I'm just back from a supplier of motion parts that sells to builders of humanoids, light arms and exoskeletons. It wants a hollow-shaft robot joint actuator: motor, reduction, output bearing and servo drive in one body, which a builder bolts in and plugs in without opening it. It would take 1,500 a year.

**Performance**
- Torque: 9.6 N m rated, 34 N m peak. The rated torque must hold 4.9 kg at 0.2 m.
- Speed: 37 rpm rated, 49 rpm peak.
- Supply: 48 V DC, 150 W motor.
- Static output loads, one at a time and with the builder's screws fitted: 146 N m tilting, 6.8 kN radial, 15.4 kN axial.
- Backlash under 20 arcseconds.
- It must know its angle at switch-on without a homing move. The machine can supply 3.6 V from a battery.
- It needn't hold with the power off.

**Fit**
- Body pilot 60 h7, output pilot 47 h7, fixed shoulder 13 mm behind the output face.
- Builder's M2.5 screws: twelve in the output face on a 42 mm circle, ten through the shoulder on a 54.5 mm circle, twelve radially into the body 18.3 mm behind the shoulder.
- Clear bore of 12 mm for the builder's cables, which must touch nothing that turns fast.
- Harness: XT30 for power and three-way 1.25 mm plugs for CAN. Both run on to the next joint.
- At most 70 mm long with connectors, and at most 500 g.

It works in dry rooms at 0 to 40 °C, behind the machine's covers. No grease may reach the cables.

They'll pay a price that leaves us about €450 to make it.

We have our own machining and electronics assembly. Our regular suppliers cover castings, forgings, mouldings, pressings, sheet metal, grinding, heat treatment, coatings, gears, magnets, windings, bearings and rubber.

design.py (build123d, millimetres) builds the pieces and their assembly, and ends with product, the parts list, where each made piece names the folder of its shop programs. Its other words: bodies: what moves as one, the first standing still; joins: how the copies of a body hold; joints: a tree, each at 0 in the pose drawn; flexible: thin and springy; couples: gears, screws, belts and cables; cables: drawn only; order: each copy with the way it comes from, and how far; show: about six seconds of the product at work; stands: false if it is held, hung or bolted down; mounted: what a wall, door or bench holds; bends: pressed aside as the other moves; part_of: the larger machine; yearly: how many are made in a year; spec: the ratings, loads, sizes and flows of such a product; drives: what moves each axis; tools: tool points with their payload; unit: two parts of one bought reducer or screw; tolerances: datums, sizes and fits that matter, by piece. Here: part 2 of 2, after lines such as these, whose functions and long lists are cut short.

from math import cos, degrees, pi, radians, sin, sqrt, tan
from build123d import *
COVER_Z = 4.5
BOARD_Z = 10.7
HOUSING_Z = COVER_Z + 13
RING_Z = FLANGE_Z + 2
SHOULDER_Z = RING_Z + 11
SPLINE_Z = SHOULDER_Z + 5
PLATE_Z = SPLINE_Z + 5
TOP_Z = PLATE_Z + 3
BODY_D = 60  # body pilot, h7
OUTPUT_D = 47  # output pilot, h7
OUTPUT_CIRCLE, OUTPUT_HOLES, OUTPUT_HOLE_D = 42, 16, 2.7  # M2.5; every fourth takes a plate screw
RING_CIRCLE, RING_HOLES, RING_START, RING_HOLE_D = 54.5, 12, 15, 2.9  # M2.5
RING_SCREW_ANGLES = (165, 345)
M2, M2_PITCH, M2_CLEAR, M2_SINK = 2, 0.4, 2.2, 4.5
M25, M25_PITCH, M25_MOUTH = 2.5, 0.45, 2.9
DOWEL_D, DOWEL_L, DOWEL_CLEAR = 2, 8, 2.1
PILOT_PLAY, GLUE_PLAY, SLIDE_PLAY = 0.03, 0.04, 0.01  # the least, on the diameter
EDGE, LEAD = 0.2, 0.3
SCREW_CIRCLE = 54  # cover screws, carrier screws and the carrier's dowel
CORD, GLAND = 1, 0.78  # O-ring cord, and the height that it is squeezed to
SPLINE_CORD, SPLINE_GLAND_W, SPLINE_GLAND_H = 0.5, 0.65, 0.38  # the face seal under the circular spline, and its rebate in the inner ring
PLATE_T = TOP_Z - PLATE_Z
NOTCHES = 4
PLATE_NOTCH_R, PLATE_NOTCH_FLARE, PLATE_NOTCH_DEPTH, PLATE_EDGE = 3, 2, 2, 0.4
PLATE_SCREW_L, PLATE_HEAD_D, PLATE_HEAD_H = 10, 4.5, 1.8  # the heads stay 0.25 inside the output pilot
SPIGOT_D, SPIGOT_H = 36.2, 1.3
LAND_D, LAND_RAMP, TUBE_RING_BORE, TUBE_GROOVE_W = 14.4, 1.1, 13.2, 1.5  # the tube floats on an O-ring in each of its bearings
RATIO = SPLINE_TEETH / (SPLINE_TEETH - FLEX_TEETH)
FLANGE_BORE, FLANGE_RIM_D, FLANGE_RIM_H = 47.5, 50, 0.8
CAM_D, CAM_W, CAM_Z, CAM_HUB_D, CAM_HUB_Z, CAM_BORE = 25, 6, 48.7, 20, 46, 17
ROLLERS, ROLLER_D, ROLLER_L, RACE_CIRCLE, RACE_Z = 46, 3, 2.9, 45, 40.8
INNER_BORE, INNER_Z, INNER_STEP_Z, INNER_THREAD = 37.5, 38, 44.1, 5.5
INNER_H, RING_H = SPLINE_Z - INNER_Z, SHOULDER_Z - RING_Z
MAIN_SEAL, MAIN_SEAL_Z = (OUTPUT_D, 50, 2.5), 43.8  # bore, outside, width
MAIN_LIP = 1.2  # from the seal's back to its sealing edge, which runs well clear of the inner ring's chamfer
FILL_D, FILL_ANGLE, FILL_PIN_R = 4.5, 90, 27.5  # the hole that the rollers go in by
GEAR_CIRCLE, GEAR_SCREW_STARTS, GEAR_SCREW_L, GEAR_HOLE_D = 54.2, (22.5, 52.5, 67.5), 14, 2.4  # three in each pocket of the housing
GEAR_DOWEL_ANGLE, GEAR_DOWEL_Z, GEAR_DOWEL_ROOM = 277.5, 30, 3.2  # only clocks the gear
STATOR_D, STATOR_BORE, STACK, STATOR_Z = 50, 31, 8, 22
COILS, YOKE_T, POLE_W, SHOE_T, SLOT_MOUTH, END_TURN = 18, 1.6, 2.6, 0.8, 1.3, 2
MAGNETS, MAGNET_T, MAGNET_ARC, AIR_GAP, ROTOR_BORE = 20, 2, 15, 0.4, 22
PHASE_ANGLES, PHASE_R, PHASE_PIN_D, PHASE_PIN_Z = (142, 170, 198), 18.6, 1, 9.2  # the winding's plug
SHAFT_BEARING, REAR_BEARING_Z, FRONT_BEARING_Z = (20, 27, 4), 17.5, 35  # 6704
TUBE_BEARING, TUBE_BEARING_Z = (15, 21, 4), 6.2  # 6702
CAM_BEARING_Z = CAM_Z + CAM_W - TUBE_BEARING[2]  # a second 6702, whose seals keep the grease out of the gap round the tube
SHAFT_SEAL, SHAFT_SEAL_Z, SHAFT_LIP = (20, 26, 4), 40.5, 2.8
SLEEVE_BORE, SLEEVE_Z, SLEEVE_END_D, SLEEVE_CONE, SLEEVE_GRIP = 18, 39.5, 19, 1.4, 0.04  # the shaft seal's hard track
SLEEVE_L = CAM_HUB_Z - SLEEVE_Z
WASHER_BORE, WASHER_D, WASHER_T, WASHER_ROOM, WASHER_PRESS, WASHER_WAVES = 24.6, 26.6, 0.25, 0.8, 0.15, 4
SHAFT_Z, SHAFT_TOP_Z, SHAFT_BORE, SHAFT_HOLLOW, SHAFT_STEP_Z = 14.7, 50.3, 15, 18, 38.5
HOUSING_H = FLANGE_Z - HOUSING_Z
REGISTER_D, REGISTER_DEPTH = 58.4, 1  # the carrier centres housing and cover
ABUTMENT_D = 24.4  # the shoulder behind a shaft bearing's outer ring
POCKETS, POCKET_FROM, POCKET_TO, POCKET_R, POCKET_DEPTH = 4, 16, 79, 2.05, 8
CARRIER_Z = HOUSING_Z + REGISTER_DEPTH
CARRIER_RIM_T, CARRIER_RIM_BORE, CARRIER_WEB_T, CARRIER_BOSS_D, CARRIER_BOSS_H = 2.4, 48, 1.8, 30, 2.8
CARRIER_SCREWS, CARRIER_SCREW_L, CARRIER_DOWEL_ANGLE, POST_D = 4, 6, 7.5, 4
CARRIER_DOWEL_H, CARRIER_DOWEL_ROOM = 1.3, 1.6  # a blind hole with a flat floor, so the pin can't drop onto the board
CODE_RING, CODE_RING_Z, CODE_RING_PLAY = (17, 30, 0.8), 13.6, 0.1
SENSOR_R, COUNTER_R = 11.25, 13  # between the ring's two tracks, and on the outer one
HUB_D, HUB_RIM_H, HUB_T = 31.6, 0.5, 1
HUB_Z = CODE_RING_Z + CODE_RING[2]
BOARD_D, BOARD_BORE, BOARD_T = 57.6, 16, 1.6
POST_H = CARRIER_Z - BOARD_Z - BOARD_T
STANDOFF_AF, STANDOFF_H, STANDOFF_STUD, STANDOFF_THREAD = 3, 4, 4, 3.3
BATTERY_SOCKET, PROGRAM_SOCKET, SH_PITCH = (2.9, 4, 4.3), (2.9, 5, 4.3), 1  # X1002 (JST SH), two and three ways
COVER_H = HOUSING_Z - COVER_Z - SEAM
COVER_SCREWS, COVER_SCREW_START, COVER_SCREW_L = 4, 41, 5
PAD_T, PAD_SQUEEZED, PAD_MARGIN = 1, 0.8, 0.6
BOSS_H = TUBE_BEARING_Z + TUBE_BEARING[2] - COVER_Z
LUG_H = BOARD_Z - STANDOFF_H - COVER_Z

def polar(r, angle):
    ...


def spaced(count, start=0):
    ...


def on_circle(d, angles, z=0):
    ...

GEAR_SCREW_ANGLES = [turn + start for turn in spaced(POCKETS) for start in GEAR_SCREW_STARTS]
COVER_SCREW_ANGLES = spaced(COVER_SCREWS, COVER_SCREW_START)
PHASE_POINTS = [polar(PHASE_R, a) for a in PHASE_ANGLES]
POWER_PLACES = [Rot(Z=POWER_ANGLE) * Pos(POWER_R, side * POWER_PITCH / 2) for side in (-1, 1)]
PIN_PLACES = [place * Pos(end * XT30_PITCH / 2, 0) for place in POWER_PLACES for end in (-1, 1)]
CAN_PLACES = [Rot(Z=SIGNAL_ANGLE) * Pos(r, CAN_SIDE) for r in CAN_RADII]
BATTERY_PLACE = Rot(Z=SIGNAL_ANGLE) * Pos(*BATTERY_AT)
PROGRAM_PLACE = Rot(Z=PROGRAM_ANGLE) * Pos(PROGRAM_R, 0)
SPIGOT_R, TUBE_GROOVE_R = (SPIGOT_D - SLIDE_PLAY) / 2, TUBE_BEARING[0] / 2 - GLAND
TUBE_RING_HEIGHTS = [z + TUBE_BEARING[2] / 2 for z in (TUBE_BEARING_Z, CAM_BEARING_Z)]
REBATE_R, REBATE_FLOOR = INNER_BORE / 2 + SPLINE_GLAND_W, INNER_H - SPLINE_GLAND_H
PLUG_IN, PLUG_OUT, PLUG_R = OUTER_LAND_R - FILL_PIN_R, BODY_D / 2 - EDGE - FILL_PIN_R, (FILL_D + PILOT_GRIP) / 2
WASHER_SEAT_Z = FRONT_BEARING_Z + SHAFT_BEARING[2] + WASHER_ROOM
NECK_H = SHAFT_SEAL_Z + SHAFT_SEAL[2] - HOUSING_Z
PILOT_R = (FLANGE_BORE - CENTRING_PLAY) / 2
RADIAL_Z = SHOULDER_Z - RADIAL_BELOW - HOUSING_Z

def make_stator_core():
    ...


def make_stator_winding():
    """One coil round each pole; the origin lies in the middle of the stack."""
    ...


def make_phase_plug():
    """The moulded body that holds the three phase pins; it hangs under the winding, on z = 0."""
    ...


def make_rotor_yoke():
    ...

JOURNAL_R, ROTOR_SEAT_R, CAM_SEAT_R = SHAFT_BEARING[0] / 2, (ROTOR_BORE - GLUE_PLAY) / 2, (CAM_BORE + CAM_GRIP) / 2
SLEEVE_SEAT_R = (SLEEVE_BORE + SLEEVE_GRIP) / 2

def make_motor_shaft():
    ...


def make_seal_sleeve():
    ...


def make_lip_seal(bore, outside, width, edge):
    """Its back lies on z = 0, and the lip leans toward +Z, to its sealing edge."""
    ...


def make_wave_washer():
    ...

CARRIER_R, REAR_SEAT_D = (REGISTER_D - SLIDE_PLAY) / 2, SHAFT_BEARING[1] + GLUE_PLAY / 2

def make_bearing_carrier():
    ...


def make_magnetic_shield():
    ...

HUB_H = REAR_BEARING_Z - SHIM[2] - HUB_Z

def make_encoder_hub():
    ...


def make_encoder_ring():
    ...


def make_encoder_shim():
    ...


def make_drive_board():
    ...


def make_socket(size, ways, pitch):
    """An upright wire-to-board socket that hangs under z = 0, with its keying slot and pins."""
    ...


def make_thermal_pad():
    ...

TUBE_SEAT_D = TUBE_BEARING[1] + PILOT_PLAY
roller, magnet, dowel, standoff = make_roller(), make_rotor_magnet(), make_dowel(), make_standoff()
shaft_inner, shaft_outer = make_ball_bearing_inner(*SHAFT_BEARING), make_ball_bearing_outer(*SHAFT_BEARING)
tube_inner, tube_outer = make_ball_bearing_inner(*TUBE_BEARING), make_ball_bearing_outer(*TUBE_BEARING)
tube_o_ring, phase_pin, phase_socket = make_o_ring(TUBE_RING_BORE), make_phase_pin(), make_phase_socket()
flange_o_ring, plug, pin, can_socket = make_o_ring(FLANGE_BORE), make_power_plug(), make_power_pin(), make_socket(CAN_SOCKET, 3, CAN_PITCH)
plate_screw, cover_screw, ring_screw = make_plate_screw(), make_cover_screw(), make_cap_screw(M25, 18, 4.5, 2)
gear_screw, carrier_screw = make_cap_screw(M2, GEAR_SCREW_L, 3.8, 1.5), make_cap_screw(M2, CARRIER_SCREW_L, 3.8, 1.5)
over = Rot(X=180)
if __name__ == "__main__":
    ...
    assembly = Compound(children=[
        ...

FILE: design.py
        Pos(Z=STATOR_Z) * make_stator_core(),  # Motor stator-1
        Pos(Z=STATOR_Z + STACK / 2) * make_stator_winding(),  # Stator winding-1
        Pos(Z=STATOR_Z - END_TURN) * make_phase_plug(),  # Phase plug-1
        *[Pos(*point, PHASE_PIN_Z) * phase_pin for point in PHASE_POINTS],  # Phase pin
        Pos(Z=STATOR_Z) * make_rotor_yoke(),  # Motor rotor-1
        *[Rot(Z=a) * Pos(Z=STATOR_Z) * magnet for a in spaced(MAGNETS)],  # Rotor magnet
        Pos(Z=SHAFT_Z) * make_motor_shaft(),  # Motor shaft-1
        Pos(Z=SLEEVE_Z) * make_seal_sleeve(),  # Seal sleeve-1
        *[Pos(Z=z) * shaft_inner for z in (FRONT_BEARING_Z, REAR_BEARING_Z)],  # Shaft bearing inner
        *[Pos(Z=z) * shaft_outer for z in (FRONT_BEARING_Z, REAR_BEARING_Z)],  # Shaft bearing outer
        *[Pos(Z=z) * tube_inner for z in (TUBE_BEARING_Z, CAM_BEARING_Z)],  # Tube bearing inner
        *[Pos(Z=z) * tube_outer for z in (TUBE_BEARING_Z, CAM_BEARING_Z)],  # Tube bearing outer
        Pos(Z=WASHER_SEAT_Z - WASHER_ROOM - WASHER_PRESS / 2) * make_wave_washer(),  # Wave washer-1
        Pos(Z=SHAFT_SEAL_Z) * make_lip_seal(*SHAFT_SEAL, SHAFT_LIP),  # Shaft seal-1
        Pos(Z=CARRIER_Z) * make_bearing_carrier(),  # Bearing carrier-1
        Pos(Z=CARRIER_Z) * make_magnetic_shield(),  # Magnetic shield-1
        Pos(Z=HUB_Z + HUB_H) * make_encoder_shim(),  # Encoder shim-1
        Pos(Z=HUB_Z) * make_encoder_hub(),  # Encoder hub-1
        Pos(Z=CODE_RING_Z) * make_encoder_ring(),  # Encoder ring-1
        Pos(Z=BOARD_Z) * make_drive_board(),  # Drive board-1
        *[place * plug for place in POWER_PLACES],  # Power plug
        *[place * pin for place in PIN_PLACES],  # Power pin
        *[Pos(*point, BOARD_Z + BOARD_T) * phase_socket for point in PHASE_POINTS],  # Phase socket
        *[Pos(Z=BOARD_Z) * place * can_socket for place in CAN_PLACES],  # CAN socket
        Pos(Z=BOARD_Z) * BATTERY_PLACE * make_socket(BATTERY_SOCKET, 2, SH_PITCH),  # Battery socket-1
        Pos(Z=BOARD_Z) * PROGRAM_PLACE * make_socket(PROGRAM_SOCKET, 3, SH_PITCH),  # Programming socket-1
        Pos(Z=BOARD_Z - PAD_T) * make_thermal_pad(),  # Thermal pad-1
        *[Rot(Z=a) * Pos(SCREW_CIRCLE / 2, 0, BOARD_Z) * standoff for a in COVER_SCREW_ANGLES],  # Standoff
        Pos(*polar(FILL_PIN_R, FILL_ANGLE), RACE_Z - DOWEL_L / 2) * dowel,  # Dowel-1
        Pos(*polar(GEAR_CIRCLE / 2, GEAR_DOWEL_ANGLE), GEAR_DOWEL_Z) * dowel,  # Dowel-2
        Pos(*polar(SCREW_CIRCLE / 2, CARRIER_DOWEL_ANGLE), CARRIER_Z - CARRIER_DOWEL_H) * dowel,  # Dowel-3
        *[Pos(p) * plate_screw for p in on_circle(OUTPUT_CIRCLE, spaced(NOTCHES), TOP_Z - PLATE_NOTCH_DEPTH)],  # Plate screw
        *[Pos(p) * ring_screw for p in on_circle(RING_CIRCLE, RING_SCREW_ANGLES, SHOULDER_Z)],  # Ring screw
        *[Pos(p) * over * gear_screw for p in on_circle(GEAR_CIRCLE, GEAR_SCREW_ANGLES, HOUSING_Z + POCKET_DEPTH)],  # Gear screw
        *[Pos(p) * over * carrier_screw for p in on_circle(SCREW_CIRCLE, spaced(CARRIER_SCREWS), CARRIER_Z - CARRIER_RIM_T)],  # Carrier screw
        *[Pos(p) * over * cover_screw for p in on_circle(SCREW_CIRCLE, COVER_SCREW_ANGLES, COVER_Z)],  # Cover screw
    ])


def copies(name, count):
    return [f"{name}-{k + 1}" for k in range(count)]


def roller_step(k):
    """A roller goes in at the filling hole, and is pushed along the raceway to its place."""
    angle = (360 * k / ROLLERS + 180) % 360 - 180
    step = {"put": [f"Roller-{k + 1}"], "from": [*polar(1, FILL_ANGLE), 0], "travel": 12}
    return {**step, "turn": {"at": [0, 0, RACE_Z], "axis": UP, "angle": -angle}} if k else step


def fit(d, z, size, **more):
    return {"at": [d / 2, 0, z], "size": size, **more}


def face(r, z, place, angle=0):
    return {"at": [*polar(r, angle), z], "place": place}


UP, DOWN = [0, 0, 1], [0, 0, -1]
GENERAL, BEARING_GRIP = "ISO 2768-mK", [0, 0.013]
SHAFT_TRUE = 0.025  # the motor shaft's seats are finish turned in one chucking, and gauged from its two journals
GEAR_SET = "strain wave gear set, size 14, hat type, ratio 101"
MOTOR_KIT = "frameless torque motor 50 x 8, 48 V 150 W, 0.32 N m at 3.6 A, 18 coils, 20 poles"
XT30 = "Amass XT30UPB-M power plug, 15 A"
AXIS = {"type": "hinge", "on": "stator", "at": [0, 0, RACE_Z], "axis": UP}

product = {
    "name": "Hollow-shaft strain wave robot joint actuator, 60 mm",
    "yearly": 1500,
    "part_of": "robot arm",
    "stands": False,
    "mounted": ["Motor housing-1"],
    "pieces": {
        "Motor housing": {"folder": "motor_housing", "material": "aluminium 6061-T6", "finish": "aluminium"},  # bright turned, under a clear anodic coat
        "Rear cover": {"folder": "rear_cover", "material": "aluminium 6061-T6", "finish": "anodised aluminium"},
        "Output plate": {"folder": "output_plate", "material": "aluminium 7075-T6", "finish": "anodised aluminium"},
        "Bearing outer ring": {"folder": "bearing_outer_ring", "material": "case-hardening steel 16MnCr5", "finish": "blackened steel"},
        "Bearing inner ring": {"folder": "bearing_inner_ring", "material": "case-hardening steel 16MnCr5", "finish": "polished steel"},
        "Filling plug": {"folder": "filling_plug", "material": "case-hardening steel 16MnCr5", "finish": "blackened steel"},
        "Motor shaft": {"folder": "motor_shaft", "material": "aluminium 7075-T6", "finish": "anodised aluminium"},
        "Seal sleeve": {"folder": "seal_sleeve", "material": "bearing steel 100Cr6", "finish": "polished steel"},
        "Bearing carrier": {"folder": "bearing_carrier", "material": "aluminium 6061-T6", "finish": "anodised aluminium"},
        "Magnetic shield": {"folder": "magnetic_shield", "material": "electrical steel M270-35A", "finish": "zinc steel"},
        "Encoder hub": {"folder": "encoder_hub", "material": "aluminium 6061-T6", "finish": "aluminium"},
        "Drive board": {"folder": "drive_board", "material": "FR4", "finish": "#14508c plastic"},
        "Thermal pad": {"folder": "thermal_pad", "material": "silicone", "finish": "#9aa4ad rubber"},
        "Roller": {"bought": "bearing roller 3 x 2.9, 62 HRC, sorted in steps of 0.001 from 2.995 to 3.005", "material": "bearing steel 100Cr6", "finish": "polished steel"},
        # The gear set comes from a gear maker, with its holes, notches and seats cut to order; its pilots are js5, the flange's bore is H5, and all run true to the teeth within 0.005
        "Circular spline": {"bought": GEAR_SET, "material": "alloy steel 42CrMo4", "finish": "steel", "grams": 25},
        # Only the flexspline's sleeve and diaphragm bend; its flange is rigid and clamped
        "Flexspline": {"bought": GEAR_SET, "material": "alloy steel 42CrMo4", "finish": "steel", "grams": 21, "flexible": True},
        "Wave generator": {"bought": GEAR_SET, "material": "alloy steel 42CrMo4", "finish": "steel", "grams": 10},
        "Wave generator bearing": {"bought": GEAR_SET, "material": "bearing steel 100Cr6", "finish": "polished steel", "grams": 10},
        "Wave generator cage": {"bought": GEAR_SET, "material": "PA6-GF30", "finish": "#3a3530 plastic", "grams": 0.3},
        "Motor stator": {"bought": MOTOR_KIT, "material": "electrical steel M270-35A", "finish": "#55595e paint", "grams": 37},
        "Stator winding": {"bought": MOTOR_KIT, "material": "copper", "finish": "copper", "grams": 21},
        # The motor's maker sets the plug on the winding in a jig, its pins true to the stator's key within 0.1
        "Phase plug": {"bought": MOTOR_KIT, "material": "PBT-GF30 V0", "finish": "black plastic", "grams": 0.2},
        "Phase pin": {"bought": MOTOR_KIT, "material": "phosphor bronze", "finish": "gold", "grams": 0.08},
        "Motor rotor": {"bought": MOTOR_KIT, "material": "mild steel S235", "finish": "steel", "grams": 10},
        "Rotor magnet": {"bought": MOTOR_KIT, "material": "NdFeB", "finish": "nickel", "grams": 0.44},
        # C3: the press fit on the warm aluminium shaft takes up a normal bearing's clearance
        "Shaft bearing inner": {"bought": "ball bearing 6704-ZZ C3, 20 x 27 x 4", "material": "bearing steel 100Cr6", "finish": "steel", "grams": 2},
        "Shaft bearing outer": {"bought": "ball bearing 6704-ZZ C3, 20 x 27 x 4", "material": "bearing steel 100Cr6", "finish": "steel", "grams": 3.7},
        "Tube bearing inner": {"bought": "ball bearing 6702-2RS, 15 x 21 x 4", "material": "bearing steel 100Cr6", "finish": "steel", "grams": 1.2},
        "Tube bearing outer": {"bought": "ball bearing 6702-2RS, 15 x 21 x 4", "material": "bearing steel 100Cr6", "finish": "blackened steel", "grams": 2.2},
        "Wave washer": {"bought": "wave washer for a 27 mm bearing, 4 waves, free height 1.5, 15 N at 0.8", "material": "spring steel", "finish": "blackened steel", "flexible": True},
        # The output seal is no stock size: a seal maker moulds it to order
        "Output seal": {"bought": f"lip seal 47 x 50 x 2.5, sealing edge {MAIN_LIP} from its back", "material": "rubber NBR", "finish": "black rubber"},
        "Shaft seal": {"bought": "lip seal 20 x 26 x 4", "material": "rubber FKM", "finish": "#6b4632 rubber"},
        "Plate O-ring": {"bought": "ORING 36x0.6", "material": "rubber NBR"},
        "Tube O-ring": {"bought": "ORING 13.2x1", "material": "rubber NBR"},
        "Spline O-ring": {"bought": "ORING 37.5x0.5", "material": "rubber NBR"},
        "Flange O-ring": {"bought": "ORING 47.5x1", "material": "rubber NBR"},
        "Encoder ring": {"bought": "absolute encoder magnet ring, axial, two tracks, 32 pole pairs, 30 x 17 x 0.8", "material": "bonded ferrite", "finish": "#33302e plastic", "grams": 1.4},
        "Encoder shim": {"bought": "shim ring 20 x 22, 0.1 to 0.5 thick in steps of 0.05", "material": "stainless steel 304", "finish": "stainless steel"},
        "Phase socket": {"bought": "open-ended board socket for a 1 mm pin, six spring fingers, 15 A", "material": "brass C360", "finish": "gold", "grams": 0.04},
        "Power plug": {"bought": XT30, "material": "PA6", "finish": "#f0a623 plastic", "grams": 0.4},
        "Power pin": {"bought": XT30, "material": "brass C360", "finish": "gold", "grams": 0.3},
        "CAN socket": {"bought": "X1251 upright socket, 1.25 mm pitch, 3 ways, 1 A", "material": "PA6", "finish": "#ece6d6 plastic", "grams": 0.1},
        "Battery socket": {"bought": "X1002 upright socket, 1 mm pitch, 2 ways, 1 A", "material": "PA6", "finish": "#ece6d6 plastic", "grams": 0.1},
        "Programming socket": {"bought": "X1002 upright socket, 1 mm pitch, 3 ways, 1 A", "material": "PA6", "finish": "#ece6d6 plastic", "grams": 0.1},
        "Standoff": {"bought": "hexagon standoff M2 x 4, stud 4, male and female", "material": "brass C360", "finish": "brass", "grams": 0.3, "threads": [
            {"male": True, "d": M2, "pitch": M2_PITCH, "from": [0, 0, 0], "to": [0, 0, STANDOFF_STUD]},
            {"male": False, "d": M2, "pitch": M2_PITCH, "from": [0, 0, -STANDOFF_H], "to": [0, 0, STANDOFF_THREAD - STANDOFF_H]}]},
        "Dowel": {"bought": "ISO2338 2x8"},
        # All screws and standoffs go in with medium thread lock. Plate screws 0.35 N m, ring screws 1, gear screws 0.5, the other M2 0.15.
        # Gear and ring screws are class 12.9 and clamp the flexspline's flange with 19 kN: it holds 51 N m at a friction of 0.1.
        "Plate screw": {"bought": "small pan head screw GB/T 823 M2.5 x 10, cross recess", "material": "stainless steel 304", "finish": "stainless steel", "threads": [
            {"male": True, "d": M25, "pitch": M25_PITCH, "from": [0, 0, 0], "to": [0, 0, -PLATE_SCREW_L]}]},
        "Ring screw": {"bought": "ISO4762 M2.5x18", "finish": "blackened steel"},
        "Gear screw": {"bought": "ISO4762 M2x14", "finish": "blackened steel"},
        "Carrier screw": {"bought": "ISO4762 M2x6", "finish": "blackened steel"},
        "Cover screw": {"bought": "ISO10642 M2x5", "finish": "blackened steel"},
    },
    # Rollers, balls and cages orbit at about half speed, and the wave generator bearing's outer ring stands with the flexspline;
    # here each goes with the nearest body
    "bodies": {
        "stator": ["Motor housing-1"],
        "output": ["Output plate-1", "Circular spline-1", "Bearing inner ring-1", "Plate O-ring-1", "Spline O-ring-1",
                   *copies("Tube O-ring", 2), *copies("Tube bearing inner", 2), *copies("Plate screw", NOTCHES)],
        "rotor": ["Motor shaft-1", "Motor rotor-1", *copies("Rotor magnet", MAGNETS), *copies("Shaft bearing inner", 2), "Wave generator-1",
                  "Wave generator bearing-1", "Wave generator cage-1", "Seal sleeve-1", "Tube bearing outer-2", "Encoder shim-1", "Encoder hub-1", "Encoder ring-1"],
    },
    "joins": [
        ["Motor stator-1", "Motor housing-1", "glue"], ["Motor rotor-1", "Motor shaft-1", "glue"], ["Wave generator-1", "Motor shaft-1", "press"],
        ["Shaft bearing inner-1", "Motor shaft-1", "press"], ["Shaft bearing inner-2", "Motor shaft-1", "press"],
        ["Seal sleeve-1", "Motor shaft-1", "press"], ["Tube bearing outer-2", "Wave generator-1", "press"],
        # The bonded rear bearing takes the wave generator's thrust, 50 N either way. The tube may lie 0.3 off centre in its bearings, and slides out of them.
        ["Shaft bearing outer-2", "Bearing carrier-1", "glue"], ["Tube bearing outer-1", "Rear cover-1", "glue"],
        ["Filling plug-1", "Bearing outer ring-1", "press"],
        # Seals and dowels are drawn at their named size; their own oversize is the grip
        ["Output seal-1", "Bearing outer ring-1", "press"], ["Shaft seal-1", "Motor housing-1", "press"],
        ["Dowel-1", "Bearing outer ring-1", "press"], ["Dowel-2", "Motor housing-1", "press"], ["Dowel-3", "Motor housing-1", "press"],
        ["Encoder hub-1", "Motor shaft-1", "glue"], ["Encoder ring-1", "Encoder hub-1", "glue"], ["Magnetic shield-1", "Bearing carrier-1", "glue"],
        ["Thermal pad-1", "Rear cover-1", "glue"],  # by its own adhesive face
        *[[part, "Drive board-1", "solder"] for part in (*copies("Power pin", 4), *copies("Phase socket", 3), *copies("CAN socket", 2), "Battery socket-1", "Programming socket-1")],
    ],
    "joints": [{"name": "output", "moves": "output", **AXIS}, {"name": "rotor", "moves": "rotor", **AXIS}],
    "couples": [{"follows": "rotor", "drive": "output", "ratio": RATIO, "between": ["Wave generator bearing-1", "Circular spline-1"], "unit": True}],
    "bends": [["Flexspline-1", "Wave generator bearing-1"], ["Flexspline-1", "Circular spline-1"]],
    # The speed is the 49 rpm peak; 37 rpm is rated. The payload is what the rated torque holds on the user's arm at 0.2 m;
    # the joint has no arm of its own, so it stands on the output face
    "drives": [{"joint": "output", "by": ["Motor stator-1", "Motor rotor-1"], "rated": 9.6, "peak": 34, "speed": 294, "brake": False}],
    "tools": [{"on": "Output plate-1", "at": [0, 0, TOP_Z], "payload_kg": 4.9}],
    # Rails: 24 to 48 V from the machine through either XT30 plug, 5 A lasting and 10 A peak; the other plug feeds the next joint.
    #   10 V 0.15 A from the step-down converter for the gate drivers; 5 V 0.1 A for the encoder chip and CAN; 3.3 V 0.06 A for the controller.
    #   3.6 V from the machine's battery through the battery socket, for the turn count.
    # Motor: three half bridges on the drive board, by its three phase sockets, which go over the pins of the plug on the winding; so it has no loose lead.
    # Encoder: its angle and turn-count chips sit on the board under the magnet ring, and the thermistor between the bridges, so none has a cable.
    # There is no brake and no fan. The machine's fuse and stop button lie ahead of the XT30 plug, and its supply takes the braking energy.
    "cables": [],
    "order": [
        {"put": ["Motor housing-1"]},
        {"put": ["Dowel-2"], "from": UP, "travel": 10},
        {"put": ["Dowel-3"], "from": DOWN, "travel": 10},
        {"put": ["Shaft seal-1"], "from": UP, "travel": 10},
        {"put": ["Motor stator-1", "Stator winding-1", "Phase plug-1", *copies("Phase pin", 3)], "from": DOWN, "travel": 20},
        {"put": ["Wave washer-1"], "from": DOWN, "travel": 35},
        {"group": "rotor", "steps": [
            {"put": ["Motor shaft-1"]},
            {"put": ["Motor rotor-1", *copies("Rotor magnet", MAGNETS)], "from": DOWN, "travel": 20},
            {"put": ["Shaft bearing inner-1", "Shaft bearing outer-1"], "from": UP, "travel": 20},
            {"put": ["Seal sleeve-1"], "from": UP, "travel": 15},
            {"put": ["Shaft bearing inner-2", "Shaft bearing outer-2"], "from": DOWN, "travel": 10}]},
        {"put": ["@rotor"], "from": DOWN, "travel": 45},
        {"group": "carrier", "steps": [{"put": ["Bearing carrier-1"]}, {"put": ["Magnetic shield-1"], "from": UP, "travel": 10}]},
        # A collet fixture on the housing's pilot holds the shaft's cam seat true to it within 0.005, until the carrier is screwed down and the rear bearing's adhesive has set
        {"put": ["@carrier"], "from": DOWN, "travel": 15},
        {"put": copies("Carrier screw", CARRIER_SCREWS), "from": DOWN, "travel": 15},
        {"put": ["Flange O-ring-1"], "from": UP, "travel": 20},
        # Both raceways are gauged, and rollers are taken of the grade that gives 0.001 to 0.003 of preload. They slide in with the outer ring
        # 20 K warmer than the inner. Cold and without its seal, a bearing of that grade starts to turn at 0.05 to 0.15 N m.
        # Lithium strain wave gear grease: 0.3 g in the raceway, and 2.5 g on the teeth, in the flexspline and in its flexible bearing. Clamped faces stay dry.
        {"group": "gear", "steps": [
            {"put": ["Bearing outer ring-1"]},
            {"put": ["Output seal-1"], "from": UP, "travel": 10},
            {"put": ["Bearing inner ring-1"], "from": UP, "travel": 15},
            *[roller_step(k) for k in sorted(range(ROLLERS), key=lambda k: abs(k - ROLLERS / 2))],
            {"put": ["Filling plug-1"], "from": [*polar(1, FILL_ANGLE), 0], "travel": 10},
            {"put": ["Dowel-1"], "from": DOWN, "travel": 12},
            {"put": ["Flange O-ring-2"], "from": DOWN, "travel": 10},
            {"put": ["Flexspline-1"], "from": DOWN, "travel": 25}]},
        # The gear finds the dowel first, then slides onto the pilot and seats on the housing's face. Its screws are tightened crosswise.
        {"put": ["@gear"], "from": UP, "travel": 25},
        {"put": copies("Gear screw", len(GEAR_SCREW_ANGLES)), "from": DOWN, "travel": 35},
        {"put": copies("Ring screw", 2), "from": UP, "travel": 25},
        # The cam is pressed on while the flexspline's teeth are free. The shaft's rear end stands on an anvil, so the force passes no bearing.
        {"put": ["Wave generator-1", "Wave generator bearing-1", "Wave generator cage-1"], "from": UP, "travel": 15},
        {"put": ["Tube bearing inner-2", "Tube bearing outer-2"], "from": UP, "travel": 10},
        # The greased O-ring rides on the spline's spigot. The spline is felt into mesh while the shaft is turned; its spigot grips only after 4 of the teeth's 5 mm.
        {"group": "spline", "steps": [{"put": ["Circular spline-1"]}, {"put": ["Spline O-ring-1"], "from": DOWN, "travel": 5}]},
        {"put": ["@spline"], "from": UP, "travel": 10},
        {"group": "output", "steps": [
            {"put": ["Output plate-1"]},
            {"put": ["Plate O-ring-1"], "from": DOWN, "travel": 55},
            {"put": ["Tube O-ring-2"], "from": DOWN, "travel": 50}]},
        {"put": ["@output"], "from": UP, "travel": 55},
        {"put": copies("Plate screw", NOTCHES), "from": UP, "travel": 15},
        # The shim is picked for an air gap of 0.4 +-0.05, from the bearing's depth under the posts and the heights of hub, ring and sensor
        {"put": ["Encoder shim-1"], "from": DOWN, "travel": 15},
        {"group": "encoder", "steps": [{"put": ["Encoder hub-1"]}, {"put": ["Encoder ring-1"], "from": DOWN, "travel": 5}]},
        {"put": ["@encoder"], "from": DOWN, "travel": 15},
        {"group": "drive", "steps": [
            {"put": ["Drive board-1"]},
            {"put": copies("Phase socket", 3), "from": UP, "travel": 10},
            {"put": [*copies("Power plug", 2), *copies("Power pin", 4)], "from": DOWN, "travel": 10},
            {"put": [*copies("CAN socket", 2), "Battery socket-1", "Programming socket-1"], "from": DOWN, "travel": 10}]},
        {"put": ["@drive"], "from": DOWN, "travel": 15},
        {"put": copies("Standoff", COVER_SCREWS), "from": DOWN, "travel": 15},
        {"put": ["Tube O-ring-1"], "from": DOWN, "travel": 10},
        {"group": "cover", "steps": [
            {"put": ["Rear cover-1"]},
            {"put": ["Tube bearing inner-1", "Tube bearing outer-1"], "from": UP, "travel": 15},
            {"put": ["Thermal pad-1"], "from": UP, "travel": 10}]},
        {"put": ["@cover"], "from": DOWN, "travel": 20},
        {"put": copies("Cover screw", COVER_SCREWS), "from": DOWN, "travel": 10},
    ],
    "show": [{"move": {"output": 180}, "seconds": 1.5}, {"move": {"output": -90}, "seconds": 2}, {"move": {"output": 360}, "seconds": 2.5, "steady": True}],
    "tolerances": {
        "Motor housing": {"general": GENERAL, "datums": [[SCREW_CIRCLE / 2, 0, HOUSING_H], [SHAFT_BEARING[1] / 2, 0, FRONT_BEARING_Z + 1 - HOUSING_Z]], "features": [
            fit(BODY_D, STATOR_Z - HOUSING_Z, "h7", position=0.02), fit(2 * PILOT_R, HOUSING_H + 1, "js6", position=0.02, ra=0.8),
            fit(REGISTER_D, REGISTER_DEPTH / 2, "H7", position=0.015), fit(STATOR_D + GLUE_PLAY, RADIAL_Z, "H7", position=0.03),
            fit(SHAFT_BEARING[1], FRONT_BEARING_Z + 1 - HOUSING_Z, "H6", ra=0.8), fit(SHAFT_SEAL[1], NECK_H - 2, "H8", position=0.05, ra=1.6),
            face(SCREW_CIRCLE / 2, REGISTER_DEPTH, 0.05, -5), face(WASHER_D / 2, WASHER_SEAT_Z - HOUSING_Z, 0.05)]},
        "Bearing carrier": {"general": GENERAL, "datums": [[*polar(SCREW_CIRCLE / 2, 32), 0], [CARRIER_R, 0, -1]], "features": [
            fit(2 * CARRIER_R, -1, "h6"), fit(REAR_SEAT_D, 1, "H6", position=0.015),
            face(ABUTMENT_D / 2 + 1, REAR_BEARING_Z - CARRIER_Z, 0.03), face((SCREW_CIRCLE - POST_D + 1) / 2, -POST_H, 0.03, COVER_SCREW_START)]},
        "Encoder hub": {"general": GENERAL, "datums": [[JOURNAL_R + 0.6, 0, HUB_H], [JOURNAL_R + GLUE_PLAY / 2, 0, HUB_T]], "features": [
            fit(2 * JOURNAL_R + GLUE_PLAY, HUB_T, "H7"), fit(CODE_RING[1] + CODE_RING_PLAY, -HUB_RIM_H / 2, "H8", position=0.02), face(SENSOR_R, 0, 0.03)]},
        "Rear cover": {"general": GENERAL, "features": [
            fit(BODY_D, LUG_H, "h7"), fit(REGISTER_D, COVER_H - 1, "H7"), fit(TUBE_SEAT_D, BOSS_H - 1, "H7", position=0.03)]},
        "Output plate": {"general": GENERAL, "datums": [[*polar(OUTPUT_CIRCLE / 2, 180 / OUTPUT_HOLES), 0], [SPIGOT_R, 0, -SPIGOT_H / 2]], "features": [
            {"at": [*polar(OUTPUT_D / 2, 45), PLATE_T / 2], "size": "h7", "position": 0.03}, fit(2 * SPIGOT_R, -SPIGOT_H / 2, "h6", ra=0.8),
            *[fit(2 * TUBE_GROOVE_R, z - PLATE_Z, "h9", position=0.03, ra=1.6) for z in TUBE_RING_HEIGHTS],
            *[fit(LAND_D, z + TUBE_GROOVE_W / 2 + LEAD - PLATE_Z, "h9") for z in TUBE_RING_HEIGHTS], face(SPIGOT_R - 1, -SPIGOT_H, 0.05)]},

        "Motor shaft": {"general": GENERAL, "datums": [
            [JOURNAL_R + 0.4, 0, REAR_BEARING_Z + SHAFT_BEARING[2] - SHAFT_Z], *[[JOURNAL_R, 0, z + 1 - SHAFT_Z] for z in (FRONT_BEARING_Z, REAR_BEARING_Z)]], "features": [
            *[fit(SHAFT_BEARING[0], z + 1 - SHAFT_Z, BEARING_GRIP, position=SHAFT_TRUE, ra=0.4) for z in (REAR_BEARING_Z, FRONT_BEARING_Z)],
            fit(2 * ROTOR_SEAT_R, STATOR_Z + 1 - SHAFT_Z, "h7", position=SHAFT_TRUE), fit(2 * SLEEVE_SEAT_R, SLEEVE_Z + 1 - SHAFT_Z, "js6", position=SHAFT_TRUE),
            fit(2 * CAM_SEAT_R, CAM_Z - SHAFT_Z, "js6", position=SHAFT_TRUE),
            face(JOURNAL_R + 0.4, FRONT_BEARING_Z - SHAFT_Z, 0.05), face(SLEEVE_SEAT_R + 0.4, SLEEVE_Z - SHAFT_Z, 0.05)]},
        "Seal sleeve": {"general": "ISO 2768-fK", "features": [
            fit(SLEEVE_BORE, SLEEVE_L / 2, "H6"), fit(SHAFT_SEAL[0], SLEEVE_L / 2, "h8", position=0.01, ra=0.4)]},
        # Both raceways: pitch diameter +-0.002 over gauge rollers, flanks true to the ring's two datums within 0.004, Ra 0.2
        "Bearing outer ring": {"general": GENERAL, "datums": [[RING_CIRCLE / 2, 0, 0], [FLANGE_RIM_D / 2, 0, FLANGE_RIM_H]], "features": [
            fit(BODY_D, RING_H / 2, "h7", position=0.01), fit(FLANGE_RIM_D, FLANGE_RIM_H, "H5"), fit(MAIN_SEAL[1], RING_H - 1, "H8"),
            {"at": [*polar(BODY_D / 2 - 1, FILL_ANGLE), RACE_Z - RING_Z], "d": FILL_D, "size": "H5"}, face(FLANGE_BORE / 2, FLANGE_RIM_H + GLAND, 0.03)]},
        "Bearing inner ring": {"general": GENERAL, "datums": [[*polar(OUTPUT_CIRCLE / 2, 180 / OUTPUT_HOLES), INNER_H], [INNER_BORE / 2, 0, INNER_H - 1]], "features": [
            fit(OUTPUT_D, INNER_H - 1, "h7", position=0.01, ra=0.4), fit(INNER_BORE, INNER_H - 1, "H5"), face(REBATE_R - SPLINE_GLAND_W / 2, REBATE_FLOOR, 0.02)]},
        "Filling plug": {"general": GENERAL, "features": [{"at": [PLUG_OUT - 1, PLUG_R, 0], "size": "js5"}]},
        "together": [["Bearing outer ring", "Filling plug"]],
    },
    "spec": {
        "size": [BODY_D, BODY_D, TOP_Z], "grams": 370, "volts": 48, "watts": 150,
        "mates": [["Output plate-1", f"PCD {OUTPUT_CIRCLE}"], ["Bearing outer ring-1", f"PCD {RING_CIRCLE}"]],
        "loads": [{"joint": "output", "newton_metres": 34},
                  *[{"on": "Bearing inner ring-1", "newtons": 15400, "way": way, "at": [0, 0, SPLINE_Z]} for way in (DOWN, UP)],
                  {"on": "Bearing inner ring-1", "newtons": 6800, "way": [1, 0, 0], "at": [0, 0, RACE_Z]},
                  {"on": "Bearing inner ring-1", "newtons": 730, "way": [1, 0, 0], "at": [0, 0, RACE_Z + 200]}]},  # the 146 N m moment
}
